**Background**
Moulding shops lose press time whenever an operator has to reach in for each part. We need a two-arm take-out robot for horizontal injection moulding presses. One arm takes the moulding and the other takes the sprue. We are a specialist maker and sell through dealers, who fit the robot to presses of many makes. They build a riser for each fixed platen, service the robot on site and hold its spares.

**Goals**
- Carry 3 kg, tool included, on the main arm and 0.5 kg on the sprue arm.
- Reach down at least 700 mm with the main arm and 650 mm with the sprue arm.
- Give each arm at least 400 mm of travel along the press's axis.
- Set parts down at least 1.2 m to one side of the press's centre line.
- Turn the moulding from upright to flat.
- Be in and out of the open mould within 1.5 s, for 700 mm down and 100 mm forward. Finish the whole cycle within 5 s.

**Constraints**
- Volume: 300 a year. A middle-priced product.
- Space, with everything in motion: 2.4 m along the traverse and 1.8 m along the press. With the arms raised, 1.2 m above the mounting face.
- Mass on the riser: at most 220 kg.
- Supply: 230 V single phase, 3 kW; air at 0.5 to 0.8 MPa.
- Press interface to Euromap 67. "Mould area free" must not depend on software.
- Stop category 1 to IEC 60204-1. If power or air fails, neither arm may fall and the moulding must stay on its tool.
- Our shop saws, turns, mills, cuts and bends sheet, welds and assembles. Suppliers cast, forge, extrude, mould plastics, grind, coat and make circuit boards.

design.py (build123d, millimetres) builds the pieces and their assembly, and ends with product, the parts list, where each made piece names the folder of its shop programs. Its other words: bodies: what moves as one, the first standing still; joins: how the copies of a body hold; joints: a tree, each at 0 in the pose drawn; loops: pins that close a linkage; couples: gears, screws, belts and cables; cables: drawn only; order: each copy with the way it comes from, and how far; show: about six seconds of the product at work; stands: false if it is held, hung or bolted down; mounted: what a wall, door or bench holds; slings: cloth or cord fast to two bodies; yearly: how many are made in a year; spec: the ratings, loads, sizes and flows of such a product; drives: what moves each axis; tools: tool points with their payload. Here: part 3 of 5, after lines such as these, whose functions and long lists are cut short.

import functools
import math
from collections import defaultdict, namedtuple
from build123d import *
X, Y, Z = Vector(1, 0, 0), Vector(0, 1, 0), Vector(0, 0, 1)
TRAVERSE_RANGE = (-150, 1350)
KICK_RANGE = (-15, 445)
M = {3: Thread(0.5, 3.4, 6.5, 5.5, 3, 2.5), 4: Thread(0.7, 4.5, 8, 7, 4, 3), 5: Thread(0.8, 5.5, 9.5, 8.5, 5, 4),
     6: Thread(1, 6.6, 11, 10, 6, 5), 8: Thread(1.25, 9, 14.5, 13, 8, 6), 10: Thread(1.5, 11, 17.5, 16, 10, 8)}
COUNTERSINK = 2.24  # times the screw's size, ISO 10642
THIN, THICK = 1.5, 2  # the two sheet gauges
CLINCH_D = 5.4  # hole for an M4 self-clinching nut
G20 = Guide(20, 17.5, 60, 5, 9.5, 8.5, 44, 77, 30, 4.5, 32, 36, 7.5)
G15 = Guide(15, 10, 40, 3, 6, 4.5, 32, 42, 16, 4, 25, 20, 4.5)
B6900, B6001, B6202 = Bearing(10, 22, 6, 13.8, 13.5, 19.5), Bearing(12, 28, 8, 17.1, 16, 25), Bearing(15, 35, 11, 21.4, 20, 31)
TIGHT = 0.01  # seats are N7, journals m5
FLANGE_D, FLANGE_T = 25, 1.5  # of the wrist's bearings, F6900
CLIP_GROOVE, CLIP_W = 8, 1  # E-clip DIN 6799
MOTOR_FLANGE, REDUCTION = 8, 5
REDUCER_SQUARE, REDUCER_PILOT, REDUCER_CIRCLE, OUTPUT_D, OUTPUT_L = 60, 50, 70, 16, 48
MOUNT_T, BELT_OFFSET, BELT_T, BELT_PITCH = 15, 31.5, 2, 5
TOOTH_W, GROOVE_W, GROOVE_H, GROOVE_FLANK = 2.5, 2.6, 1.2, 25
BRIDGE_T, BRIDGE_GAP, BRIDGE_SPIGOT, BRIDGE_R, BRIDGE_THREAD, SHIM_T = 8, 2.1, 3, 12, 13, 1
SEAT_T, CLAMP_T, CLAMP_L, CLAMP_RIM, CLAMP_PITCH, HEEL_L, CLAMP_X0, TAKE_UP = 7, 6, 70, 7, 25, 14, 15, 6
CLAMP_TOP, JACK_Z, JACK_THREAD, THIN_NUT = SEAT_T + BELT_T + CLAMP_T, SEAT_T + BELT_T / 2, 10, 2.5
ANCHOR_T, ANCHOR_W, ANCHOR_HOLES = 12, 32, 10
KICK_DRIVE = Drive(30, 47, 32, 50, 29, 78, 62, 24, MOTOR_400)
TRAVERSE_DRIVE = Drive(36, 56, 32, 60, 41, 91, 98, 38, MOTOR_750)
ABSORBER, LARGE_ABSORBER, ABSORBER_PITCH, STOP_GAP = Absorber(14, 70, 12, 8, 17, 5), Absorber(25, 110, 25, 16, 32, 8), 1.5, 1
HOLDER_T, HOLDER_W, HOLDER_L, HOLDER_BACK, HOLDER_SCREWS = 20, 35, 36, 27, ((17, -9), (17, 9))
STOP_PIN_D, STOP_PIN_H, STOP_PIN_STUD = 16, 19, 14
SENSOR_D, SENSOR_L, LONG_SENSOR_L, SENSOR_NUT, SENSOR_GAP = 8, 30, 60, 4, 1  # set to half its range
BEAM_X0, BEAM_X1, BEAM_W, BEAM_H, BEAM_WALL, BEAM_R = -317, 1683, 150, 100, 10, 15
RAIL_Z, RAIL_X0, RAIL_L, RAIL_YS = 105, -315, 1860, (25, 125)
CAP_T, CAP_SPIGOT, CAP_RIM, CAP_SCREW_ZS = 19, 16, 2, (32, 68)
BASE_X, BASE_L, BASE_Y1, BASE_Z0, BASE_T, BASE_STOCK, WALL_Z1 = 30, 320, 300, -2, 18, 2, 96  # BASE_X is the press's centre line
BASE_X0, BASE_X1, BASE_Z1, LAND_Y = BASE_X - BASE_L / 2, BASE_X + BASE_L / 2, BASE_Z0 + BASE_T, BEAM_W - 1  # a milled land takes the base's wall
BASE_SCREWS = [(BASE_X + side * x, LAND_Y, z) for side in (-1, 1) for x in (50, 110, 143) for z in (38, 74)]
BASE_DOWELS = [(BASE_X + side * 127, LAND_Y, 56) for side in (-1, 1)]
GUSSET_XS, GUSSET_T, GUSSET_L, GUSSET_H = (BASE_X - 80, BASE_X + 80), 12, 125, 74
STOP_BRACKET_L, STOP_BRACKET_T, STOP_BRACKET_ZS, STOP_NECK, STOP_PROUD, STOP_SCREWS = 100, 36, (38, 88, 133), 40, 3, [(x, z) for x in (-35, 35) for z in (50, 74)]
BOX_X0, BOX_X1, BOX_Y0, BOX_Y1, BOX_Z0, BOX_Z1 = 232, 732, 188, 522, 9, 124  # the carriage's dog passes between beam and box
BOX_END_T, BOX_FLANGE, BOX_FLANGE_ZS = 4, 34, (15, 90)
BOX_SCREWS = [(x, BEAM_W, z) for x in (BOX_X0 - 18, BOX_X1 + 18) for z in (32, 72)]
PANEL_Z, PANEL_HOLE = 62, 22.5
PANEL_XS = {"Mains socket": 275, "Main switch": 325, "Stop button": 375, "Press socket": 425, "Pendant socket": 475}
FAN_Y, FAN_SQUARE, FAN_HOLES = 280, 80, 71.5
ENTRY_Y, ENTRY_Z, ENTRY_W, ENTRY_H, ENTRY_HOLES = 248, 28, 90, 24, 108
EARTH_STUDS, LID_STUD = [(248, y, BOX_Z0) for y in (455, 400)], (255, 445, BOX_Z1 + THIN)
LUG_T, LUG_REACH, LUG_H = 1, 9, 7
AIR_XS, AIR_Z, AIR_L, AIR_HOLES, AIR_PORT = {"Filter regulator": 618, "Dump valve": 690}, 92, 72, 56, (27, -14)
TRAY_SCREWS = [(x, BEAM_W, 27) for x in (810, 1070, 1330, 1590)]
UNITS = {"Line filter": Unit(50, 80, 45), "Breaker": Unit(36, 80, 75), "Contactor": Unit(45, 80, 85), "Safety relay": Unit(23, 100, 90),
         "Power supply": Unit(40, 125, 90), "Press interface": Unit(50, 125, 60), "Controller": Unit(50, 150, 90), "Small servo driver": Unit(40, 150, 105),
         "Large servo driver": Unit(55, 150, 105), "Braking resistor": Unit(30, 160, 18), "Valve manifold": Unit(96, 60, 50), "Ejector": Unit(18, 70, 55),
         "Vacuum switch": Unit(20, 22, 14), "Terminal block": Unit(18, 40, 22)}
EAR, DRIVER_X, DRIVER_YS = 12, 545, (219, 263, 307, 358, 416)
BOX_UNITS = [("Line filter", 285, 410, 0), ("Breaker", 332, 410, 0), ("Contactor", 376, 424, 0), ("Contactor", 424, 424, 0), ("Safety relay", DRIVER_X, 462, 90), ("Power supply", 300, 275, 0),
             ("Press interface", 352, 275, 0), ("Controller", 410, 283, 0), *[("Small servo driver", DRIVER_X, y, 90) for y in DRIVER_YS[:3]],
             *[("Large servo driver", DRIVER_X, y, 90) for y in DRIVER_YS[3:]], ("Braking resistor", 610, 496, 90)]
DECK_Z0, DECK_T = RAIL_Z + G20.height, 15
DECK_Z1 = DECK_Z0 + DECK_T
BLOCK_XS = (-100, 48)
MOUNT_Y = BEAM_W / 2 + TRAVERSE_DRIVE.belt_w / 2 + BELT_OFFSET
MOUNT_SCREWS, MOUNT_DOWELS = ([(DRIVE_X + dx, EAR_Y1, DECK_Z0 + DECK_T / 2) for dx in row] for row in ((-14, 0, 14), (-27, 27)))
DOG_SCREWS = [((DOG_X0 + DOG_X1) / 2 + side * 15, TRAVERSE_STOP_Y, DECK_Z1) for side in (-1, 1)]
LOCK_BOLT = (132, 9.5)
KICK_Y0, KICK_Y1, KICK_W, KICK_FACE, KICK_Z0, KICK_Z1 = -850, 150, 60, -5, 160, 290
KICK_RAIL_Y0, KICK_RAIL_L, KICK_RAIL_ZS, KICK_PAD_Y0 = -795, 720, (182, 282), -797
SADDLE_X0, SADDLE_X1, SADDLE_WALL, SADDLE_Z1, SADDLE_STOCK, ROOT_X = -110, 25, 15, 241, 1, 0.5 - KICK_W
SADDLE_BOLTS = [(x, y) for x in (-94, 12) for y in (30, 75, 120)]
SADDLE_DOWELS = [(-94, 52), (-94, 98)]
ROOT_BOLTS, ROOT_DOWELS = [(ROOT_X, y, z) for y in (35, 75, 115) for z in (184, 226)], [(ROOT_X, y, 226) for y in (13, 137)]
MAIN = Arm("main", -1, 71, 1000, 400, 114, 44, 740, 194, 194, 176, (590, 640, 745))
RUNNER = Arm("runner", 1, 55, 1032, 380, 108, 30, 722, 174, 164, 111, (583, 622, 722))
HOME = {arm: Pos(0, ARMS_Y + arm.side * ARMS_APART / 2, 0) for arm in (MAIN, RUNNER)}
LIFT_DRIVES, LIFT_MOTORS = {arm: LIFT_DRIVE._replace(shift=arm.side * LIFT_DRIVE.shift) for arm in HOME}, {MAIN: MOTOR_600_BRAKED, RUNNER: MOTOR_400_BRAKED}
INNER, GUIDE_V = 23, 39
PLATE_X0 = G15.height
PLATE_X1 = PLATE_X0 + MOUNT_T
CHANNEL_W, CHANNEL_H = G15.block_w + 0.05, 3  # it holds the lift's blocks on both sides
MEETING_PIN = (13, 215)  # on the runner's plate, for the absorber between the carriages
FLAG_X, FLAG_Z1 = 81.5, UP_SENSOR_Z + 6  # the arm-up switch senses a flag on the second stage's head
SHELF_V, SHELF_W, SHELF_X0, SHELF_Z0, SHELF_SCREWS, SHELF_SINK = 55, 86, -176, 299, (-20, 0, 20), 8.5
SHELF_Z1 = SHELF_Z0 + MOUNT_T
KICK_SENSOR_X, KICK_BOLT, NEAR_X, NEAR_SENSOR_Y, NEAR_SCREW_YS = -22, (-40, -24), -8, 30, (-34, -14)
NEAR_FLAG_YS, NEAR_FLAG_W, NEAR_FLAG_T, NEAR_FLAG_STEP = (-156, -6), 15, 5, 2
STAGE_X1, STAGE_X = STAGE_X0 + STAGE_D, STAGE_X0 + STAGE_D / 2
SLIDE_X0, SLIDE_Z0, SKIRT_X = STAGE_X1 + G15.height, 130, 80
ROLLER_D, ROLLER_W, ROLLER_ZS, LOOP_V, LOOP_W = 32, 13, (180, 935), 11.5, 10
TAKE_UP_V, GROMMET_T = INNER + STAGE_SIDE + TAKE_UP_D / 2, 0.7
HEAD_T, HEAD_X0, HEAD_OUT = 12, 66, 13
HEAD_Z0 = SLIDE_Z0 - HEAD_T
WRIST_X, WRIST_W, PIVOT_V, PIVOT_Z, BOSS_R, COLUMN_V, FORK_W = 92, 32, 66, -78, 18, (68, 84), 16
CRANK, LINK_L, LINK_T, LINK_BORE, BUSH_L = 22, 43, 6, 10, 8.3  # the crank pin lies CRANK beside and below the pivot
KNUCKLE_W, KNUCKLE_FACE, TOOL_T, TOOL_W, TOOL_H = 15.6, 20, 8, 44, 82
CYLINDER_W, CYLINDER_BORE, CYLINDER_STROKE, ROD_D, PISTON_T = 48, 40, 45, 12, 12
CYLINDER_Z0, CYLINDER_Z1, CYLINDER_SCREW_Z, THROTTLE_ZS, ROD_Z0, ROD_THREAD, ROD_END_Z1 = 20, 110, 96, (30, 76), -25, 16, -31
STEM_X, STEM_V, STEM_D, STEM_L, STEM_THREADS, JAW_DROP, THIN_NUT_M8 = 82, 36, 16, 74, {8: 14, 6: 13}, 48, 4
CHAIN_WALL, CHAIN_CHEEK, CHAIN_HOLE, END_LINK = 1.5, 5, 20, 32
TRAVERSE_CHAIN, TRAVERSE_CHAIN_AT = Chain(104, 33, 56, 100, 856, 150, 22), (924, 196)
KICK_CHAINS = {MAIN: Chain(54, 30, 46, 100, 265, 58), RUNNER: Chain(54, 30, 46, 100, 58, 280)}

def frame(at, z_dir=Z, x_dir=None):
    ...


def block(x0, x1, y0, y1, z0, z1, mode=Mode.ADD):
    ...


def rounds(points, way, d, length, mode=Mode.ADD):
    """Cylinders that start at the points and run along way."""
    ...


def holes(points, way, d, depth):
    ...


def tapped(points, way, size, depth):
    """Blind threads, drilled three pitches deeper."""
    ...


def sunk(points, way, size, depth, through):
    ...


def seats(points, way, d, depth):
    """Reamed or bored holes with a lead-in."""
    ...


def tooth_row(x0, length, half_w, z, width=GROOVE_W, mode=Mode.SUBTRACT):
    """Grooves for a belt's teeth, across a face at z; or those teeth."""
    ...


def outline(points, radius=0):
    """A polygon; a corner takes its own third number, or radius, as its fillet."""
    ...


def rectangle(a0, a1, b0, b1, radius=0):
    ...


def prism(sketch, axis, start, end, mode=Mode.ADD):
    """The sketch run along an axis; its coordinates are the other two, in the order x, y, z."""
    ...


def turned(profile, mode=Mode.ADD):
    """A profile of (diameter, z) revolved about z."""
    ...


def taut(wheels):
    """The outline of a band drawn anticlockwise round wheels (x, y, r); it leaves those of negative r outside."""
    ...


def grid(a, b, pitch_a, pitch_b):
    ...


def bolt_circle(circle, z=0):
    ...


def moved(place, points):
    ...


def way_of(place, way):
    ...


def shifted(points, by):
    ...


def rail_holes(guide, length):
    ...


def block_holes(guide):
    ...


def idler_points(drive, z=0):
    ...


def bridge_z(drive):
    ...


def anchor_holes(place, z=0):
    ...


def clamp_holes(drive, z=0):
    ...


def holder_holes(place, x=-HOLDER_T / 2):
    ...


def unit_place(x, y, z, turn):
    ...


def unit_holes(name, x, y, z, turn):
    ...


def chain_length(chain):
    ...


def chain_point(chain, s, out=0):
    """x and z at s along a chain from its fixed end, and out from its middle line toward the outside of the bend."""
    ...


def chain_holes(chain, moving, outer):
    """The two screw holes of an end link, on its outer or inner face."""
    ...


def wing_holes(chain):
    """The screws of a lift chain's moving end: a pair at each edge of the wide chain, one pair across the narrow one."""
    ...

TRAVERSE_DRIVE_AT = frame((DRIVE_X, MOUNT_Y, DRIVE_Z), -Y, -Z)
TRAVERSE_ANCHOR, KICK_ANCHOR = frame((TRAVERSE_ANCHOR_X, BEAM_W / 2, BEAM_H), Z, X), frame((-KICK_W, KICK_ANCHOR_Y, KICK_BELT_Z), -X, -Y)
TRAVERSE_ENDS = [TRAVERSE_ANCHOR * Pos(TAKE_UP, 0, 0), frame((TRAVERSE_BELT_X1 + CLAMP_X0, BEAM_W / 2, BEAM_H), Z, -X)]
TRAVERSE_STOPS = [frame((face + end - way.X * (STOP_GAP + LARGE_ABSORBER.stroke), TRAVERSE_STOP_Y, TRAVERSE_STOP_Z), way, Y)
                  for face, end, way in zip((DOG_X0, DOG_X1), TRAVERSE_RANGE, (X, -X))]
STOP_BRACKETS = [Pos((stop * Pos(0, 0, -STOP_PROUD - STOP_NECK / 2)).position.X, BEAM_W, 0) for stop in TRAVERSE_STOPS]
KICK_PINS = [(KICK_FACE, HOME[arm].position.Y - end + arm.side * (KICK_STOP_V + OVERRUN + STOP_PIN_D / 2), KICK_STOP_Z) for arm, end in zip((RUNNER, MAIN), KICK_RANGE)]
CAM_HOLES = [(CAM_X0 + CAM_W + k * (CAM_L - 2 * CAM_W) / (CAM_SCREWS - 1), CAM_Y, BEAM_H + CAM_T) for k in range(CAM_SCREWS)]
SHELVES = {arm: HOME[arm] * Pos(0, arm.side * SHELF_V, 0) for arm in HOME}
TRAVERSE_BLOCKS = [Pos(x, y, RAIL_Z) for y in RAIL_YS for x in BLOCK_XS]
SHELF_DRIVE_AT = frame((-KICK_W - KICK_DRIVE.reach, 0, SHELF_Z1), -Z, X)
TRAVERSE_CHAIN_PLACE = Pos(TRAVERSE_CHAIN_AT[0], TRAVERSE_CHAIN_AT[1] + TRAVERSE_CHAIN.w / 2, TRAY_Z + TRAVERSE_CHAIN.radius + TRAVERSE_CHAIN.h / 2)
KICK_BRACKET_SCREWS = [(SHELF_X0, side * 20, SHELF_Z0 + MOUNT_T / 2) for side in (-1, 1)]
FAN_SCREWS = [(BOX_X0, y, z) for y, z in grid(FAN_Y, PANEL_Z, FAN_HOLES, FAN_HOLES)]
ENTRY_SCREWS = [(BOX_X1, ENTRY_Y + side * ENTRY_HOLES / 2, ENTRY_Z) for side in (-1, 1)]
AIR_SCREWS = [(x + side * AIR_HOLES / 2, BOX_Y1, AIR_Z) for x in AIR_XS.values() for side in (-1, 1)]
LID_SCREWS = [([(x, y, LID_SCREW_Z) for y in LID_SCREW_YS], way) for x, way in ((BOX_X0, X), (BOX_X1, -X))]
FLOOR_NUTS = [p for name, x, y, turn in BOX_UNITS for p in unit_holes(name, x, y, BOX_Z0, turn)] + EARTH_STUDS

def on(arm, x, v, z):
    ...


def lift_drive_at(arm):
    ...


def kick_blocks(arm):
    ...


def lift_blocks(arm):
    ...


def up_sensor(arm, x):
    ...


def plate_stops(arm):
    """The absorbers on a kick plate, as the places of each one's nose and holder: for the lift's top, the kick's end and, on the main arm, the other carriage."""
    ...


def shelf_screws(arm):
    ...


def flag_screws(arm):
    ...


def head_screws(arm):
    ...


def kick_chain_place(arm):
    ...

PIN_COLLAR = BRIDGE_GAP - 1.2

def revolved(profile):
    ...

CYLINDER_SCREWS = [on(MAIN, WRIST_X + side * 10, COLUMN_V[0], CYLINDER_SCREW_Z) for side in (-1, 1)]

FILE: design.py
BUSH_PROFILE = [(5.1, 0), (LINK_BORE - 0.6, 0), (LINK_BORE - 0.05, 0.3), (LINK_BORE - 0.05, LINK_T + 0.3), (13, LINK_T + 0.3), (13, BUSH_L), (5.1, BUSH_L)]
PIVOT_PROFILE = [(0, 0), (B6900.bore - 1, 0), (B6900.bore + TIGHT, 1), (B6900.bore + TIGHT, WRIST_W - 1), (B6900.bore - 1, WRIST_W), (0, WRIST_W)]
STEM_PROFILE = [(0, 0), (STEM_D - 1, 0), (STEM_D, 0.5), (STEM_D, STEM_L - 0.5), (STEM_D - 1, STEM_L), (0, STEM_L)]


def make_link_bush():
    return revolved(BUSH_PROFILE)


def make_wrist_pin():
    return revolved(PIVOT_PROFILE)


def make_gripper_stem():
    with BuildPart() as part:
        turned(STEM_PROFILE)
        tapped([(0, 0, 0)], Z, 8, STEM_THREADS[8])
        tapped([(0, 0, STEM_L)], -Z, 6, STEM_THREADS[6])
    return part.part


def make_gripper_head():
    with BuildPart() as part:
        prism(rectangle(HEAD_X0, RUNNER.face + 4, INNER - 3, RUNNER.outer + HEAD_OUT, 4), "z", HEAD_Z0, SLIDE_Z0)
        sunk(shifted(head_screws(RUNNER), -Z * HEAD_T), Z, 4, 4.5, HEAD_T)
        sunk([on(RUNNER, STEM_X, STEM_V, SLIDE_Z0)], -Z, 6, 6.5, HEAD_T)
        tapped(flag_screws(RUNNER), -Y, 4, 7)
    return part.part


# ---------------------------------------------------------------- bought pieces

def hex_socket(key, top, depth):
    with BuildSketch() as sketch:
        RegularPolygon(key / 2, 6, major_radius=False)
    prism(sketch.sketch, "z", top - depth, top, Mode.SUBTRACT)


@functools.cache
def make_screw(d, length):
    m = M[d]
    with BuildPart() as part:
        turned([(0, -length), (d - 0.8, -length), (d, 0.4 - length), (d, 0), (m.head, 0), (m.head, 0.9 * m.high), (m.head - 0.2 * m.high, m.high), (0, m.high)])
        hex_socket(m.key, m.high, 0.55 * m.high)
    return part.part


@functools.cache
def make_button_screw(length):
    with BuildPart() as part:
        turned([(0, -length), (3.1, -length), (4, 0.5 - length), (4, 0), (7.6, 0), (7.6, 0.35), (6.2, 1.4), (3.6, 2.2), (0, 2.2)])
        hex_socket(2.5, 2.2, 1.3)
    return part.part


def make_flat_screw(d, length):
    head = COUNTERSINK * d
    with BuildPart() as part:
        turned([(0, -length), (0.8 * d, -length), (d, 0.1 * d - length), (d, (d - head) / 2), (head, 0), (0, 0)])
        hex_socket(M[d].key - 1 + 0.5 * (d == 4), 0, 0.44 * d)
    return part.part


def make_bolt(d, length, flats, high):
    with BuildPart() as part:
        with BuildSketch():
            RegularPolygon(flats / 2, 6, major_radius=False)
        extrude(amount=high)
        turned([(0, -length), (d - 1.2, -length), (d, 0.6 - length), (d, 0), (0, 0)])
    return part.part


@functools.cache
def make_set_screw(length):
    with BuildPart() as part:
        turned([(0, -length), (3.8, -length), (5, 0.6 - length), (5, 0), (0, 0)])
        hex_socket(2.5, 0, 2.3)
    return part.part


@functools.cache
def make_nut(d, flats, high):
    with BuildPart() as part:
        with BuildSketch():
            RegularPolygon(flats / 2, 6, major_radius=False)
            Circle(d / 2, mode=Mode.SUBTRACT)
        extrude(amount=high)
    return part.part


@functools.cache
def make_ring(bore, d, high):
    return revolved([(bore, 0), (d, 0), (d, high), (bore, high)])


def make_inner_ring(bearing):
    return make_ring(bearing.bore, bearing.ring, bearing.w)


def make_outer_ring(bearing):
    return make_ring(bearing.ring + 0.06, bearing.d, bearing.w)


def make_flanged_ring():
    bore = B6900.ring + 0.06
    return revolved([(bore, 0), (FLANGE_D, 0), (FLANGE_D, FLANGE_T), (B6900.d, FLANGE_T), (B6900.d, B6900.w), (bore, B6900.w)])


def make_earth_lug():
    with BuildPart() as part:
        prism(taut([(0, 0, 4.5), (0, LUG_REACH, 2.5)]), "z", 0, LUG_T)
        rounds([(0, LUG_REACH, 0)], Z, 4.5, LUG_H)
        holes([(0, 0, 0)], Z, 4.3, LUG_T)
    return part.part


def make_clinch_nut():
    return revolved([(4, -0.9), (CLINCH_D, -0.9), (CLINCH_D, 0), (7.9, 0), (7.9, 2), (4, 2)])


def make_grommet(slot, axis, start, end):
    """Edge strip that lines a slot."""
    with BuildPart() as part:
        prism(slot, axis, start, end)
        prism(offset(slot, -GROMMET_T, mode=Mode.PRIVATE), axis, start, end, Mode.SUBTRACT)
    return part.part


def make_dowel(d, length):
    return revolved([(0, 0), (0.8 * d, 0), (d, 0.1 * d), (d, length - 0.1 * d), (0.8 * d, length), (0, length)])


def make_clip():
    with BuildPart() as part:
        turned([(CLIP_GROOVE, 0), (16, 0), (16, CLIP_W), (CLIP_GROOVE, CLIP_W)])
        prism(outline([(0, 0), (2.2, -3.5), (9, -5), (9, 5), (2.2, 3.5)]), "z", 0, CLIP_W, Mode.SUBTRACT)
    return part.part


def rail_section(guide, play=0):
    w, h = guide.rail_w / 2 + play, guide.rail_h
    half = [(w, -play), (w, 0.45 * h + play), (w - 0.15 * h, 0.6 * h), (w, 0.75 * h - play), (w, h - 0.8 + play), (w - 0.8, h + play)]
    return outline(half + [(-y, z) for y, z in reversed(half)])


@functools.cache
def make_rail(guide, length):
    with BuildPart() as part:
        prism(rail_section(guide), "x", 0, length)
        points = [(x, 0, guide.rail_h) for x in rail_holes(guide, length)]
        holes(points, -Z, guide.screw + 0.5, guide.rail_h)
        holes(points, -Z, guide.sink_d, guide.sink_h)
    return part.part


@functools.cache
def make_guide_block(guide):
    w, l = guide.block_w / 2, guide.block_l / 2
    with BuildPart() as part:
        block(-0.68 * l, 0.68 * l, -w, w, guide.gap, guide.height)
        block(-l, l, 0.5 - w, w - 0.5, guide.gap, guide.height - 0.5)  # end caps with wipers
        prism(rail_section(guide, 0.04), "x", -l, l, Mode.SUBTRACT)
        holes(block_holes(guide), -Z, guide.screw, guide.thread)
    return part.part


def key(d, z0, z1, play=0, mode=Mode.ADD):
    """Parallel key to DIN 6885, toward +x."""
    w = 5 if d < 17 else 6
    block(0, d / 2 + 0.4 * w + 3 * play, -w / 2 - play, w / 2 + play, z0, z1, mode)


def octagon(square, corner):
    a, b = square / 2, corner * math.sqrt(2) - square / 2
    return outline([(a, -b), (a, b), (b, a), (-b, a), (-a, b), (-a, -b), (-b, -a), (b, -a)], 2)


@functools.cache
def make_motor(motor):
    """Stator in its case, with encoder cap and two sockets; the shaft looks along z."""
    a, end, corner = motor.square / 2, -motor.length, (motor.circle - M[motor.screw].head) / 2 - 0.5
    with BuildPart() as part:
        prism(rectangle(-a, a, -a, a, 4), "z", -MOTOR_FLANGE, 0)
        prism(octagon(motor.square, corner), "z", end + 24, -MOTOR_FLANGE)
        prism(octagon(motor.square - 10, corner - 5), "z", end, end + 24)
        rounds([(0, 0, 0)], Z, motor.pilot, 3)
        block(-a - 10, 0, -11, 11, end + 26, end + 44)
        block(-a - 5, 0, -9, 9, end + 4, end + 20)
        holes(bolt_circle(motor.circle), -Z, M[motor.screw].clear, MOTOR_FLANGE)
        holes([(0, 0, 3)], -Z, motor.shaft + 0.06, motor.length - 9)
        holes([(0, 0, -12)], -Z, a + 1, motor.length - 44)
    return part.part


@functools.cache
def make_rotor(motor):
    with BuildPart() as part:
        rounds([(0, 0, motor.shaft_l)], -Z, motor.shaft, motor.shaft_l + motor.length - 13)
        rounds([(0, 0, -12.05)], -Z, motor.square / 2, motor.length - 44.1)
        key(motor.shaft, 8, motor.shaft_l - 2)
    return part.part


@functools.cache
def make_reducer(drive):
    """Planetary reducer's case; the output looks along z."""
    a, b, end = REDUCER_SQUARE / 2, drive.motor.square / 2, -drive.reducer_l
    with BuildPart() as part:
        prism(rectangle(-a, a, -a, a, 4), "z", -12, 0)
        rounds([(0, 0, 0)], -Z, REDUCER_SQUARE - 1, drive.reducer_l)
        prism(rectangle(-b, b, -b, b, 4), "z", end, end + drive.adapter_l)
        rounds([(0, 0, 0)], Z, REDUCER_PILOT - 0.04, 5)
        holes(bolt_circle(REDUCER_CIRCLE), -Z, 5, 12)
        holes(bolt_circle(drive.motor.circle, end), Z, drive.motor.screw, 14)
        holes([(0, 0, end)], Z, drive.motor.pilot + 0.04, 4)
        holes([(0, 0, end)], Z, 26, 8)
        holes([(0, 0, 5)], -Z, OUTPUT_D + 0.06, 12)
        holes([(0, 0, -6)], -Z, 40.06, drive.reducer_l - 12)
    return part.part


def make_reducer_output():
    with BuildPart() as part:
        turned([(0, -22), (40, -22), (40, -6.05), (OUTPUT_D, -6.05), (OUTPUT_D, OUTPUT_L - 1), (OUTPUT_D - 2, OUTPUT_L), (0, OUTPUT_L)])
        key(OUTPUT_D, 16, OUTPUT_L - 3)
    return part.part


@functools.cache
def make_reducer_input(drive):
    end, motor = -drive.reducer_l, drive.motor
    with BuildPart() as part:
        rounds([(0, 0, -22.05)], -Z, 40, drive.reducer_l - 28.1)
        holes([(0, 0, end)], Z, motor.shaft, motor.shaft_l + 2)
        key(motor.shaft, end, end + motor.shaft_l + 2, 0.02, Mode.SUBTRACT)
    return part.part


PULLEY_HUB_D, PULLEY_HUB_Z, PULLEY_SCREW_Z = 32, 15, 23


@functools.cache
def make_pulley(drive):
    z0, z1, r = BELT_OFFSET - 0.2, BELT_OFFSET + drive.belt_w + 0.2, drive.pulley_d / 2
    with BuildPart() as part:
        with BuildSketch(Plane.XY.offset(z0)):
            Circle(r)
            with PolarLocations(r, drive.teeth):
                Trapezoid(GROOVE_W + 4 * GROOVE_H * math.tan(math.radians(GROOVE_FLANK)), 2 * GROOVE_H, 90 - GROOVE_FLANK, rotation=90, mode=Mode.SUBTRACT)
        extrude(amount=z1 - z0)
        rounds([(0, 0, z0 - 1), (0, 0, z1)], Z, drive.pulley_d + 6, 1)
        rounds([(0, 0, PULLEY_HUB_Z)], Z, PULLEY_HUB_D, z0 - PULLEY_HUB_Z)
        holes([(0, 0, 0)], Z, OUTPUT_D, z1 + 1)
        key(OUTPUT_D, 0, z1 + 1, 0.02, Mode.SUBTRACT)
        seats([(0, 0, z1 + 1)], -Z, B6001.d - TIGHT, B6001.w)
        holes([(0, 0, z1 + 1)], -Z, B6001.shoulder, B6001.w + 1)
        holes([(0, 0, PULLEY_SCREW_Z)], -X, 5, PULLEY_HUB_D)
    return part.part


@functools.cache
def make_belt(drive, span):
    """An open belt between its two seats."""
    with BuildPart() as part:
        block(CLAMP_X0, span - CLAMP_X0, -drive.belt_w / 2, drive.belt_w / 2, SEAT_T, SEAT_T + BELT_T)
        for x0 in (CLAMP_X0, span - CLAMP_X0 - CLAMP_L):
            tooth_row(x0, CLAMP_L, drive.belt_w / 2, SEAT_T, TOOTH_W, Mode.ADD)
    return part.part


@functools.cache
def make_belt_bight(drive):
    """The loop of that belt which travels with the drive."""
    ((x, y0, _), (_, y1, _)), r = idler_points(drive), drive.idler_d / 2
    side = lambda t: taut([(x + r + t, 200, 0), (x, y1, -r - t), (0, 0, drive.pulley_d / 2 + BELT_T - t), (x, y0, -r - t), (x + r + t, -200, 0), (200, -200, 0), (200, 200, 0)])
    with BuildPart() as part:
        prism(side(0), "z", BELT_OFFSET, BELT_OFFSET + drive.belt_w)
        prism(side(BELT_T), "z", BELT_OFFSET, BELT_OFFSET + drive.belt_w, Mode.SUBTRACT)
        block(x + r - 0.1, 200, -200, 200, 0, 100, Mode.SUBTRACT)
    return part.part


def make_doubling_belt():
    with BuildPart() as part:
        for r, mode in ((ROLLER_D / 2 + BELT_T, Mode.ADD), (ROLLER_D / 2, Mode.SUBTRACT)):
            prism(taut([(STAGE_X, z, r) for z in ROLLER_ZS]), "y", -LOOP_W / 2, LOOP_W / 2, mode)
    return part.part


def make_chain(chain, side_eyes=False):
    """Energy chain as it lies: origin at the centre of its bend, both legs toward -x, the moving one on top. Each side is a row of outer and of inner plates."""
    h, w, t, length = chain.h / 2, chain.w / 2, CHAIN_WALL, chain_length(chain)
    at = functools.partial(chain_point, chain)
    links = round((length - 2 * END_LINK) / chain.pitch)
    pitch = (length - 2 * END_LINK) / links
    knuckles = [END_LINK + pitch * k for k in range(links + 1)]
    corners = [chain.fixed + math.pi * chain.radius * k / 16 for k in range(17)]
    corners += [corners[-1] + chain.moving * k / 10 for k in range(1, 8) if chain.sag]

    def band(s0, s1, low, high):
        steps = [s0, *[s for s in corners if s0 + 1 < s < s1 - 1], s1]
        return outline([at(s, high) for s in steps] + [at(s, low) for s in reversed(steps)])

    with BuildSketch() as cheek:
        add(band(0, length, -h, h))
        add([outline([at(s - 1.5, side * (h + 0.5)), at(s + 1.5, side * (h + 0.5)), at(s, side * 0.4 * h)]) for s in knuckles[1:-1] for side in (-1, 1)], mode=Mode.SUBTRACT)
        with Locations(*[at(s + 0.2 * pitch) for s in knuckles[:-1]]):
            Circle(0.3 * h, mode=Mode.SUBTRACT)  # pivots
    with BuildSketch() as bars:
        add([band(s + 0.26 * pitch, s + 0.74 * pitch, low, low + t) for s in knuckles[:-1] for low in (0.3 - h, h - t - 0.3)])
        add([band(s, s + END_LINK, low, low + t) for s, low in zip((0, length - END_LINK), (-h, h - t) if side_eyes else (h - t, -h))])
    with BuildPart() as part:
        for side in (-1, 1):
            for y in (w, w - CHAIN_CHEEK + t):
                prism(cheek.sketch, "y", side * y, side * (y - t))
            if side_eyes:
                prism(band(CHAIN_HOLE - 5, CHAIN_HOLE + 5, -5, 5), "y", side * w, side * (w - CHAIN_CHEEK))
        prism(bars.sketch, "y", t - w, w - t)
        if side_eyes:
            holes(wing_holes(chain), -Z, M[4].clear, t)
            holes([(CHAIN_HOLE - chain.fixed, -w, -chain.radius)], Y, M[4].clear, chain.w)
        else:
            holes(chain_holes(chain, True, False) + chain_holes(chain, False, True), Z, M[4].clear, t)
    return part.part


def make_absorber(absorber):
    """Origin on its nose, from which the plunger stands out along z."""
    d, bore, end = absorber.d, absorber.plunger + 0.06, -absorber.length
    return revolved([(0, end), (d - 2, end), (d, end + 1), (d, -1), (d - 2, 0), (bore, 0), (bore, -2 * absorber.stroke), (0, -2 * absorber.stroke)])


def make_plunger(absorber):
    d, z = absorber.plunger, absorber.stroke
    return revolved([(0, -z), (d, -z), (d, z - 0.5), (d - 1, z), (0, z)])


def make_stop_pin():
    with BuildPart() as part:
        turned([(0, -STOP_PIN_STUD), (6.8, -STOP_PIN_STUD), (8, 0.6 - STOP_PIN_STUD), (8, 0), (STOP_PIN_D, 0), (STOP_PIN_D, STOP_PIN_H - 1), (STOP_PIN_D - 2, STOP_PIN_H), (0, STOP_PIN_H)])
        hex_socket(6, STOP_PIN_H, 5)
    return part.part


def make_sensor(length):
    return revolved([(0, 0), (SENSOR_D - 1, 0), (SENSOR_D, 0.5), (SENSOR_D, length), (5, length), (5, length + 3), (0, length + 3)])


@functools.cache
def make_unit(name):
    """A cased unit on two ears, with its terminal strip on top."""
    w, l, h = UNITS[name].w / 2, UNITS[name].l / 2, UNITS[name].h
    with BuildPart() as part:
        prism(rectangle(-w, w, -l, l, 2), "z", 0, 0.9 * h)
        block(-min(w, 9), min(w, 9), -l - EAR, l + EAR, 0, THICK)
        if name == "Valve manifold":
            with Locations((0, 0, 0.9 * h)):
                with GridLocations(w / 3, 0, 6, 1):
                    Box(w / 3 - 2, 1.8 * l, 0.2 * h)
        else:
            with Locations((0, 0, 0.9 * h)):
                with GridLocations(0, 0.6 * l, 1, 3):
                    Box(w, 0.45 * l, 0.2 * h)
        holes(unit_holes(name, 0, 0, 0, 0), Z, M[4].clear, THICK)
    return part.part


def make_panel_device(head_d, head_h, knob_d):
    """Socket, switch or button for a 22.5 mm panel hole (IEC 60947-5-1), outside along z."""
    return revolved([(0, -30), (22, -30), (22, 0), (head_d, 0), (head_d, head_h / 2), (knob_d, head_h / 2), (knob_d, head_h - 2), (knob_d - 6, head_h), (0, head_h)])


def make_fan():
    a = FAN_SQUARE / 2
    with BuildPart() as part:
        prism(rectangle(-a, a, -a, a, 4), "z", 0, 25)
        holes([(0, 0, 0)], Z, FAN_SQUARE - 4, 25)
        rounds([(0, 0, 2)], Z, 32, 21)
        with Locations((0, 0, 12)):
            with PolarLocations(27, 7):
                Box(25, 18, 1.2, rotation=(45, 0, 0))
        holes([(x, y, 0) for x, y in grid(0, 0, FAN_HOLES, FAN_HOLES)], Z, 4, 25)
    return part.part


def make_cable_entry():
    with BuildPart() as part:
        prism(rectangle(-ENTRY_HOLES / 2 - 8, ENTRY_HOLES / 2 + 8, -ENTRY_H / 2 - 6, ENTRY_H / 2 + 6, 4), "z", 0, 6)
        prism(rectangle(1 - ENTRY_W / 2, ENTRY_W / 2 - 1, 1 - ENTRY_H / 2, ENTRY_H / 2 - 1, 4), "z", 0, 6, Mode.SUBTRACT)
        holes([(side * ENTRY_HOLES / 2, 0, 0) for side in (-1, 1)], Z, M[4].clear, 6)
    return part.part


def air_unit():
    """Bracket, body and ports; y points away from the wall."""
    y, z = AIR_PORT
    block(-AIR_HOLES / 2 - 7, AIR_HOLES / 2 + 7, 0, THICK, -8, 8)
    block(-20, 20, 0, 48, -22, 8)
    rounds([(-AIR_L / 2, y, z)], X, 14, AIR_L)
    holes([(side * AIR_HOLES / 2, 0, 0) for side in (-1, 1)], Y, M[4].clear, THICK)


def make_regulator():
    with BuildPart() as part:
        air_unit()
        rounds([(0, AIR_PORT[0], 8)], Z, 28, 22)
        rounds([(0, AIR_PORT[0], -22)], -Z, 34, 58)
        rounds([(0, 48, -7)], Y, 28, 12)
    return part.part


def make_dump_valve():
    """Its coil is on top, its silencer below, and in front the slide that takes a padlock."""
    with BuildPart() as part:
        air_unit()
        block(-11, 11, AIR_PORT[0] - 14, AIR_PORT[0] + 14, 8, 30)
        rounds([(0, AIR_PORT[0], -22)], -Z, 18, 30)
        block(-8, 8, 48, 66, -9, -5)
        holes([(0, 58, -9)], Z, 7, 4)
    return part.part


def make_coupling():
    with BuildPart() as part:
        turned([(2.5, -HEAD_T - 16), (5, -HEAD_T - 16), (5, -HEAD_T - 2), (6, -HEAD_T - 2), (6, 0), (10, 0), (10, 12), (8, 13), (8, 17), (4.2, 17), (4.2, 6), (2.5, 6)])
    return part.part


def make_plug():
    with BuildPart() as part:
        block(-4, 4, -7, 7, -22, 0)
        block(4, 6, -2.5, 2.5, -18, -6)
    return part.part


def make_cylinder():
    """Compact air cylinder with its two throttles; origin on the rod's axis."""
    a = CYLINDER_W / 2
    with BuildPart() as part:
        prism(rectangle(-a, a, -a, a, 3), "z", CYLINDER_Z0, CYLINDER_Z1)
        rounds([(a, 0, z) for z in THROTTLE_ZS], X, 9, 11)
        holes([(0, 0, CYLINDER_Z0)], Z, ROD_D + 0.06, 8)
        holes([(0, 0, CYLINDER_Z0 + 8)], Z, CYLINDER_BORE, PISTON_T + CYLINDER_STROKE + 0.1)
        holes([(p.X - WRIST_X, -a, p.Z) for p in CYLINDER_SCREWS], Y, M[5].clear, CYLINDER_W)
    return part.part

def make_piston():
    z, d = CYLINDER_Z0 + 8 + CYLINDER_STROKE - 2 * CRANK, CYLINDER_BORE - 0.06
    return revolved([(0, ROD_Z0 - ROD_THREAD), (8, ROD_Z0 - ROD_THREAD), (8, ROD_Z0), (ROD_D, ROD_Z0), (ROD_D, z), (d, z), (d, z + PISTON_T), (0, z + PISTON_T)])


def make_gripper():
    """Sprue gripper: cylinder, sensor and fixed jaw, hanging from its stud."""
    with BuildPart() as part:
        turned([(0, 12), (8, 12), (8, 0), (22, 0), (22, -36), (0, -36)])
        block(-10, 10, -12, 12, -JAW_DROP - 8, -36)
        block(-4.1, 4.1, -12, 2, -JAW_DROP - 8, -JAW_DROP + 8, Mode.SUBTRACT)
        prism(outline([(3, -JAW_DROP - 8), (12, -JAW_DROP - 8), (14, -85), (0.1, -85), (0.1, -68), (3, -66)]), "x", -10, 10)
        block(4.1, 10, -24, -12, -JAW_DROP, -36)
        rounds([(-10, -5, -JAW_DROP)], X, 4, 20)
    return part.part


def make_jaw():
    with BuildPart() as part:
        prism(taut([(-5, -JAW_DROP, 5), (-11, -84, 1), (-1, -84, 1), (-1, -68, 1)]), "x", -4, 4)
        block(-10, 10, -12, 0, -85, -68)
        holes([(-4, -5, -JAW_DROP)], X, 4.06, 8)
    return part.part


# ---------------------------------------------------------------- assembly, step by step

# Screws, posts and studs that go into metal and have no lock nut are set with medium thread locker.
placed, bodies, joins, joints, couples, drives, order = defaultdict(list), defaultdict(list), [], [], [], [], []
benches = [order]
DATUM = Pos(0, 0, TOOL_H / 2 - PIVOT_Z)  # the tool plate's lower edge lies at z = 0


def world(point):
    return list(Vector(point) + DATUM.position)


def copy(piece, body, place=Location()):
    placed[piece].append(DATUM * place)
    bodies[body].append(name := f"{piece}-{len(placed[piece])}")
    return name


def step(names, way, travel=80, lift=0):
    """One step of the order. With lift, the way out goes on upward, as from inside the control box."""
    how = {"in_place": way} if isinstance(way, str) else {"path": [list(way * travel), list(Z * lift)]} if lift else {"from": list(way), "travel": travel}
    benches[-1].append({"put": names, **how})


def put(piece, body, place, way, travel=80, lift=0):
    step([name := copy(piece, body, place)], way, travel, lift)
    return name


def fasten(piece, body, points, way, datum=Location(), travel=45, lift=0):
    """Screws that bear at the points and are driven along way."""
    step([copy(piece, body, datum * frame(p, -way)) for p in points], way_of(datum, -way), travel, lift)


def start_group():
    benches.append([])


def end_group(name, way, travel):
    steps = benches.pop()
    benches[-1].append({"group": name, "steps": steps})
    step(["@" + name], way, travel)


def joint(name, kind, parent, body, at, axis, **more):
    joints.append({"name": name, "type": kind, "on": parent, "moves": body, "at": world(at), "axis": [round(c, 6) for c in axis], **more})


def bearing(piece, place, way, inner_body, outer_body):
    rings = [copy(piece + " inner ring", inner_body, place), copy(piece + " outer ring", outer_body, place)]
    step(rings, way, 50)
    return rings


def rail(piece, guide, length, body, place, way):
    put(piece, body, place, way_of(place, Z) if way is None else way)
    fasten({"Traverse rail": "Screw M5x20", "Kick rail": "Screw M3x12", "Arm rail": "Screw M3x10"}[piece], body, [(x, 0, guide.rail_h - guide.sink_h) for x in rail_holes(guide, length)], -Z, place)


def absorber(body, nose, back, large=False, nut_ahead=False):
    """A shock absorber, screwed in from behind until its plunger is STOP_GAP from the stroke's end; its nut locks it against the face that lies back from the nose."""
    (piece, size), behind = ("Large shock absorber", LARGE_ABSORBER) if large else ("Shock absorber", ABSORBER), way_of(nose, -Z)
    step([copy(piece, body, nose), copy(piece + " plunger", body, nose)], behind, size.length)
    put(piece + " nut", body, nose * Pos(0, 0, -back if nut_ahead else -back - size.nut), -behind if nut_ahead else behind, size.length if nut_ahead else size.length - back + 2)


def plate_stop(body, datum, nose, holder):
    start_group()
    name = put("Absorber holder", body, datum * holder, Z)
    absorber(body, datum * nose, HOLDER_BACK + HOLDER_L / 2)
    end_group(name.lower(), way_of(holder, X), 40)
    fasten("Screw M6x25", body, holder_holes(Location(), HOLDER_T / 2 - 6.5), -X, datum * holder)


def sensor(piece, body, place, nut_z, way):
    put(piece, body, place, way, 70)
    put("Sensor nut", body, place * Pos(0, 0, nut_z), way, 70)


def transport_bolt(piece, body, seat, head):
    """It stands raised and locked; screwed down to its beam, it holds the carriage in transport."""
    start_group()
    name = put(piece, body, seat * Pos(0, 0, head), Z)
    put("Nut M8", body, seat, -Z, 45)
    end_group(name.lower(), Z, 50)


def dowels(piece, body, points, way, sheet):
    """Dowels whose outer ends come to lie at the points, driven along way into a piece."""
    step(names := [copy(piece, body, frame(p, way)) for p in points], -way, 40)
    joins.extend([name, sheet, "press"] for name in names)


def clinch(sheet, body, points, out, datum=Location()):
    """Self-clinching nuts, pressed into the face of the sheet that looks toward out."""
    step(nuts := [copy("Clinch nut", body, datum * frame(p, out)) for p in points], way_of(datum, out), 5)
    joins.extend([nut, sheet, "press"] for nut in nuts)


def chain_rest(piece, body, place, way, travel, *ends):
    """A tray or bracket with the nuts for its chains' end links; an end is a chain, its place, and whether it is the moving one."""
    start_group()
    sheet = put(piece, body, place, way)
    for chain, at, moving in ends:
        clinch(sheet, body, shifted(chain_holes(chain, moving, not moving), -Z * THICK), -Z, at)
    end_group(piece.lower(), way, travel)


def units(table, body, z, screw):
    for name, x, y, turn in table:
        put(name, body, unit_place(x, y, z, turn), Z, 140)
    fasten(screw, body, [p for name, x, y, turn in table for p in unit_holes(name, x, y, z + THICK, turn)], -Z, travel=140)


DRIVE_PIECES = {KICK_DRIVE: ("Small reducer", "Wide pulley", "Long idler post", "Wide idler", "Kick bridge"),
                TRAVERSE_DRIVE: ("Large reducer", "Large pulley", "Long idler post", "Large idler", "Traverse bridge"),
                **{drive: ("Small reducer", "Small pulley", "Idler post", "Idler", arm.name.title() + " bridge") for arm, drive in LIFT_DRIVES.items()}}


def belt_drive(name, drive, motor, body, place, belt, travels=True, nth=1):
    """Reducer, servo, pulley, two idlers and their bridge on a mount, the nth on its belt. It travels along the belt, or else the belt does. Gives the motor's two parts."""
    (reducer, pulley_piece, post_piece, idler_piece, bridge_piece), out = DRIVE_PIECES[drive], way_of(place, Z)
    rotor, pulley, bight = name + " rotor", name + " pulley", f"{belt} bight-{nth}"
    posts = [put(post_piece, body, place * Pos(point), out) for point in idler_points(drive)]
    case, sun = copy(reducer, body, place), copy(reducer + " input", rotor, place)
    shaft = copy(reducer + " output", pulley, place)
    step([case, sun, shaft], -out, 70)
    fasten("Screw M5x25", body, bolt_circle(REDUCER_CIRCLE, MOUNT_T), -Z, place)
    toothed = put(pulley_piece, pulley, place, out, 50)
    fasten("Set screw M5x8", pulley, [(-PULLEY_HUB_D / 2, 0, PULLEY_SCREW_Z)], X, place, 25)
    for k, (point, post) in enumerate(zip(idler_points(drive), posts), 1):
        wheel, at = f"{name} idler {k}", place * Pos(point)
        first = bearing("Idler bearing", at * Pos(0, 0, BELT_OFFSET - 1), out, body, wheel)
        idler = put(idler_piece, wheel, at * Pos(0, 0, BELT_OFFSET - 1), out, 50)
        second = bearing("Idler bearing", at * Pos(0, 0, BELT_OFFSET + drive.belt_w + 1 - B6202.w), out, body, wheel)
        put("Shim ring", body, at * Pos(0, 0, BELT_OFFSET + drive.belt_w + 1), out, 16)
        joins.extend(pair for inner, outer in (first, second) for pair in ([inner, post, "press"], [outer, idler, "press"]))
        joint(wheel, "hinge", body, wheel, (at * Pos(0, 0, BELT_OFFSET + drive.belt_w / 2)).position, out)
        # An idler rolls on the belt's back, and so turns against the pulley, like a wheel on a crossed belt
        couples.append({"follows": wheel, "drive": name, "between": [idler, belt + "-1"], "friction": True, "crossed": travels})
    over = place * Pos(0, 0, bridge_z(drive))
    inner, outer = bearing("Pulley bearing", over * Pos(0, 0, -PIN_COLLAR - B6001.w), out, body, pulley)
    start_group()
    plate, pin = put(bridge_piece, body, over, out), put("Pulley pin", body, over, -out, 20)
    end_group(name + " bridge", out, 20)
    joins.extend([[pin, plate, "press"], [inner, pin, "press"], [outer, toothed, "press"]])
    fasten("Flat screw M6x16", body, idler_points(drive, BRIDGE_T), -Z, over, 25)
    flange = place * Pos(0, 0, -drive.reducer_l)
    parts = [copy(motor + " stator", body, flange * Rot(0, 0, 0 if travels else 180)), copy(motor + " rotor", rotor, flange)]
    step(parts, -out, 60)
    fasten(f"Screw M{drive.motor.screw}x20", body, bolt_circle(drive.motor.circle, -MOTOR_FLANGE), Z, flange)
    joint(rotor, "hinge", body, rotor, flange.position, out)
    joint(pulley, "hinge", body, pulley, place.position, out)
    # The rotor drives the pulley through the reducer, and the pulley's teeth drive the belt in its bight. The couples follow that path back from the axis
    couples.append({"follows": pulley, "drive": wheel, "between": [toothed, idler], "belt": bight, "crossed": True})
    couples.append({"follows": rotor, "drive": pulley, "ratio": REDUCTION, "between": [sun, shaft], "unit": True})
    return parts


def clamp(piece, screw, body, end, drive, belt):
    joins.append([put(piece, body, end, way_of(end, Z), 30), belt + "-1", "clamp"])
    fasten(screw, body, clamp_holes(drive, CLAMP_TOP), -Z, end, 30)


def thread_belt(belt, body, end, bights):
    step([copy(belt, body, end), *[copy(*bight) for bight in bights]], "threaded")


def draw_tight(screw, body, end, anchor_t):
    """The jack screw and its lock nut."""
    put("Thin nut M5", body, end * frame((-THIN_NUT, 0, JACK_Z), X, Y), way_of(end, Z), 20)
    fasten(screw, body, [(-TAKE_UP - anchor_t, 0, JACK_Z)], X, end, 27)


def beam_belt(belt, drive, body, anchor, ends, bights):
    """Threads an open belt through its drives, clamps it to the beam at one end, and draws the other toward its anchor."""
    put("Belt anchor", body, anchor, way_of(anchor, Z), 30)
    fasten("Screw M4x20", body, anchor_holes(Location(), CLAMP_TOP - 4.5), -Z, anchor)
    for piece, end in zip(("Wide belt seat", "Fixed belt seat"), ends):
        put(piece, body, end, way_of(end, Z), 30)
    thread_belt(belt, body, ends[0], bights)
    for screw, end in zip(("Screw M4x14", "Screw M4x25"), ends):
        clamp("Wide belt clamp", screw, body, end, drive, belt)
    draw_tight("Screw M5x25", body, ends[0], ANCHOR_T)


def servo(name, parts, drive, torque, speed, brake=False):
    """A belt axis, from its motor's rated torque in N m, at 95% efficiency. The driver allows three times that torque."""
    newtons = round(torque * REDUCTION * 0.95 * 2000 * math.pi / (drive.teeth * BELT_PITCH))
    drives.append({"joint": name, "by": parts, "rated": newtons, "peak": 3 * newtons, "speed": speed, "brake": brake})


def assemble_beam():
    beam = put("Traverse beam", "beam", Location(), Z)
    for y, turn in zip(RAIL_YS, (0, 180)):
        # MAG stitch welds; the beam is then stress-relieved and milled
        joins.append([put("Rail pad", "beam", Pos(RAIL_X0 + RAIL_L / 2, y, 0) * Rot(0, 0, turn), Z), beam, "weld"])
    dowels("Large dowel", "beam", shifted(BASE_DOWELS, Y * 16), -Y, beam)
    start_group()
    plate, wall = put("Base plate", "beam", Location(), Z), put("Base wall", "beam", Location(), Z)
    joins.append([plate, wall, "weld"])  # MAG fillets
    for x in GUSSET_XS:
        gusset = put("Base gusset", "beam", Pos(x, LAND_Y + BASE_T, BASE_Z1), Z, 100)
        joins.extend([[gusset, plate, "weld"], [gusset, wall, "weld"]])
    end_group("base", Y, 100)
    fasten("Screw M10x30", "beam", shifted(BASE_SCREWS, Y * BASE_T), -Y)
    for y in RAIL_YS:
        rail("Traverse rail", G20, RAIL_L, "beam", Pos(RAIL_X0, y, RAIL_Z), Z)
    for place in reversed(TRAVERSE_BLOCKS):
        put("Traverse block", "carriage", place, -X, 450)
    put("Zone cam", "beam", Location(), Z, 30)
    fasten("Flat screw M4x12", "beam", CAM_HOLES, -Z)
    for place, nose in zip(STOP_BRACKETS, TRAVERSE_STOPS):
        put("Stop bracket", "beam", place, Y)
        fasten("Screw M10x35", "beam", [(x, STOP_BRACKET_T - 11, z) for x, z in STOP_SCREWS], -Y, place)
        absorber("beam", nose, STOP_PROUD + STOP_NECK, large=True)


def assemble_carriage():
    start_group()
    deck = put("Carriage plate", "carriage", Location(), Z)
    put("Traverse dog", "carriage", Location(), -Z)
    fasten("Screw M10x30", "carriage", DOG_SCREWS, -Z)
    end_group("carriage plate", Z, 80)
    fasten("Screw M5x16", "carriage", [p + Z * (DECK_T - 5.5) for place in TRAVERSE_BLOCKS for p in moved(place, block_holes(G20))], -Z)
    start_group()
    put("Traverse mount", "carriage", Location(), Z)
    motor = belt_drive("traverse", TRAVERSE_DRIVE, "Traverse motor", "carriage", TRAVERSE_DRIVE_AT, "Traverse belt")
    end_group("traverse drive", Z, 100)
    dowels("Dowel", "carriage", [(x, MOUNT_Y + 10, z) for x, _, z in MOUNT_DOWELS], -Y, deck)
    fasten("Screw M6x30", "carriage", MOUNT_SCREWS, -Y)
    beam_belt("Traverse belt", TRAVERSE_DRIVE, "beam", TRAVERSE_ANCHOR, TRAVERSE_ENDS, [("Traverse belt bight", "carriage", TRAVERSE_DRIVE_AT)])
    for x, out in ((BEAM_X0, -X), (BEAM_X1, X)):
        place = frame((x, BEAM_W / 2, BEAM_H / 2), out, Y)
        joins.append([put("Beam cap", "beam", place, out), put("Cap plate", "beam", place * Pos(0, 0, CAP_T - THIN), out), "glue"])  # adhesive film
        fasten("Button screw M4x20", "beam", [(x - out.X * CAP_SPIGOT / 2, BEAM_W, z) for z in CAP_SCREW_ZS], -Y)
    transport_bolt("Bolt M8x60", "carriage", Pos(*LOCK_BOLT, DECK_Z1), 24)
    joint("traverse", "slide", "beam", "carriage", (sum(BLOCK_XS) / 2, BEAM_W / 2, RAIL_Z + G20.rail_h), X, range=list(TRAVERSE_RANGE))
    servo("traverse", motor, TRAVERSE_DRIVE, 2.39, 3000)


def assemble_control_box():
    start_group()
    box = put("Control box", "beam", Location(), Y)
    joins.extend([put(piece, "beam", Location(), way), box, "weld"] for piece, way in (("Fan end", -X), ("Entry end", X)))  # MAG, all round
    clinch(box, "beam", FLOOR_NUTS, -Z)
    clinch(box, "beam", shifted(AIR_SCREWS, -Y * THICK), -Y)
    put("Fan", "beam", frame((BOX_X0 + BOX_END_T, FAN_Y, PANEL_Z), X, Y), X, 10, 120)
    fasten("Button screw M4x16", "beam", FAN_SCREWS, X)
    end_group("control box", Y, 80)
    fasten("Screw M8x16", "beam", shifted(BOX_SCREWS, Y * BOX_END_T), -Y)
    step([copy("Earth lug", "beam", Pos(p)) for p in shifted(EARTH_STUDS, Z * THICK)], Z, 140)
    fasten("Screw M4x6", "beam", shifted(EARTH_STUDS, Z * (THICK + LUG_T)), -Z, travel=140)
    for name, x in PANEL_XS.items():
        put(name, "beam", frame((x, BOX_Y1, PANEL_Z), Y), Y, 50)
        put("Panel nut", "beam", frame((x, BOX_Y1 - THICK, PANEL_Z), -Y), -Y, 40, 100)
    units(BOX_UNITS, "beam", BOX_Z0 + THICK, "Screw M4x6")
    put("Cable entry", "beam", frame((BOX_X1, ENTRY_Y, ENTRY_Z), X, Y), X, 30)
    fasten("Screw M4x10", "beam", shifted(ENTRY_SCREWS, X * 6), -X)
    for piece, x in AIR_XS.items():
        put(piece, "beam", Pos(x, BOX_Y1, AIR_Z), Y)
    fasten("Screw M4x6", "beam", shifted(AIR_SCREWS, Y * THICK), -Y)
    start_group()
    put("Control lid", "beam", Location(), Z, 40)
    fasten("Button screw M4x8", "beam", shifted([LID_STUD], Z * THIN), -Z)
    put("Earth lug", "beam", stud := frame(LID_STUD, -Z, X), -Z, 30)
    put("Nut M4", "beam", stud * Pos(0, 0, LUG_T), -Z, 30)
    end_group("control lid", Z, 40)
    for points, way in LID_SCREWS:
        fasten("Button screw M4x8", "beam", shifted(points, -way * (THIN + 0.2)), way)
    chain_rest("Traverse tray", "beam", Location(), Y, 80, (TRAVERSE_CHAIN, TRAVERSE_CHAIN_PLACE, False))
    fasten("Screw M6x10", "beam", shifted(TRAY_SCREWS, Y * THICK), -Y)


def assemble_kick_beam():
    dowels("Dowel", "carriage", [(x, y, DECK_Z1 + 9) for x, y in SADDLE_DOWELS], -Z, "Carriage plate-1")
    put("Kick saddle", "carriage", Location(), Z)
    fasten("Screw M8x20", "carriage", [(x, y, KICK_Z0) for x, y in SADDLE_BOLTS], -Z)
    beam = put("Kick beam", "carriage", Location(), Z, 150)
    dowels("Large dowel", "carriage", shifted(ROOT_DOWELS, -X * SADDLE_WALL), X, beam)
    fasten("Screw M8x25", "carriage", shifted(ROOT_BOLTS, -X * SADDLE_WALL), X)
    for z in KICK_RAIL_ZS:
        rail("Kick rail", G15, KICK_RAIL_L, "carriage", frame((0, KICK_RAIL_Y0, z), X, Y), X)
    for place in kick_blocks(RUNNER)[::-1]:
        put("Guide block", "runner carriage", HOME[RUNNER] * place, -Y, 800)
    for place in kick_blocks(MAIN):
        put("Guide block", "main carriage", HOME[MAIN] * place, -Y, 800)
    fasten("Stop pin", "carriage", KICK_PINS, -X)


def lift_screws(place):
    return shifted(moved(place, block_holes(G15)), -X * (MOUNT_T - CHANNEL_H - 3.5))


def assemble_kick_plate(arm):
    title, body, home = arm.name.title(), arm.name + " carriage", HOME[arm]
    start_group()
    put(title + " kick plate", body, home, X)
    put("Guide block", body, home * lift_blocks(arm)[0], X)
    fasten("Screw M3x12", body, lift_screws(lift_blocks(arm)[0]), X, home)
    for stop in plate_stops(arm)[1:]:
        plate_stop(body, home, *stop)
    if arm is RUNNER:
        fasten("Stop pin", body, [on(arm, PLATE_X0, *MEETING_PIN)], X, home)
    face = FLAG_X - SENSOR_GAP
    sensor("Long proximity switch", body, home * frame(up_sensor(arm, face), -X), face - PLATE_X1 - SENSOR_NUT, X)
    end_group(arm.name + " plate", X, 100)
    fasten("Screw M3x12", body, [p + X * (MOUNT_T - CHANNEL_H - 3.5) for place in kick_blocks(arm) for p in moved(place, block_holes(G15))], -X, home)


def assemble_kick_carriage(arm):
    title, body, home, shelf = arm.name.title(), arm.name + " carriage", HOME[arm], SHELVES[arm]
    start_group()
    put("Motor shelf", body, shelf, Z)
    motor = belt_drive(arm.name + " kick", KICK_DRIVE, "Kick motor", body, shelf * SHELF_DRIVE_AT, "Kick belt", nth=1 + (arm is RUNNER))
    sensor("Proximity switch", body, shelf * Pos(KICK_SENSOR_X, 0, KICK_Z1 + SENSOR_GAP), SHELF_Z1 - KICK_Z1 - SENSOR_GAP, Z)
    if arm is MAIN:
        sensor("Proximity switch", body, shelf * Pos(NEAR_X, NEAR_SENSOR_Y, SHELF_Z0 - NEAR_FLAG_STEP + SENSOR_GAP), MOUNT_T + NEAR_FLAG_STEP - SENSOR_GAP, Z)
    else:
        put("Near flag", body, shelf, -Z, 20)
        fasten("Screw M4x20", body, [(NEAR_X, y, SHELF_Z1) for y in NEAR_SCREW_YS], -Z, shelf)
    transport_bolt("Bolt M8x40", body, shelf * Pos(*KICK_BOLT, SHELF_Z1), 19)
    end_group(arm.name + " kick drive", Z, 150)
    fasten("Screw M5x20", body, shifted(shelf_screws(arm), -X * SHELF_SINK), -X, home)
    put("Guide block", body, home * lift_blocks(arm)[1], X)
    fasten("Screw M3x12", body, lift_screws(lift_blocks(arm)[1]), X, home, 16)
    lift = belt_drive(arm.name + " lift", LIFT_DRIVES[arm], title + " lift motor", body, home * lift_drive_at(arm), title + " lift belt", travels=False)
    chain_rest(title + " chain bracket", body, home, -X, 80, (KICK_CHAINS[arm], kick_chain_place(arm), True))
    fasten("Screw M4x8", body, shifted(KICK_BRACKET_SCREWS, -X * THICK), X, shelf)
    # Both arms share the rails: each has its whole range once the other has moved out of its way, and the controller keeps the runner behind the main arm
    ahead = {"main kick": KICK_RANGE[1]} if arm is RUNNER else {"runner kick": KICK_RANGE[0]}
    joint(arm.name + " kick", "slide", "carriage", body, on(arm, G15.rail_h, SHELF_V, sum(KICK_RAIL_ZS) / 2) + home.position, -Y, range=list(KICK_RANGE), after=ahead)
    # Kicks and lifts are no faster than their absorbers can stop with the motors still pushing
    servo(arm.name + " kick", motor, KICK_DRIVE, 1.27, 1500)
    # The tool moves twice as far and as fast as the first stage: 3.8 m/s
    servo(arm.name + " lift", lift, LIFT_DRIVES[arm], 1.91 if arm is MAIN else 1.27, 1900, brake=True)
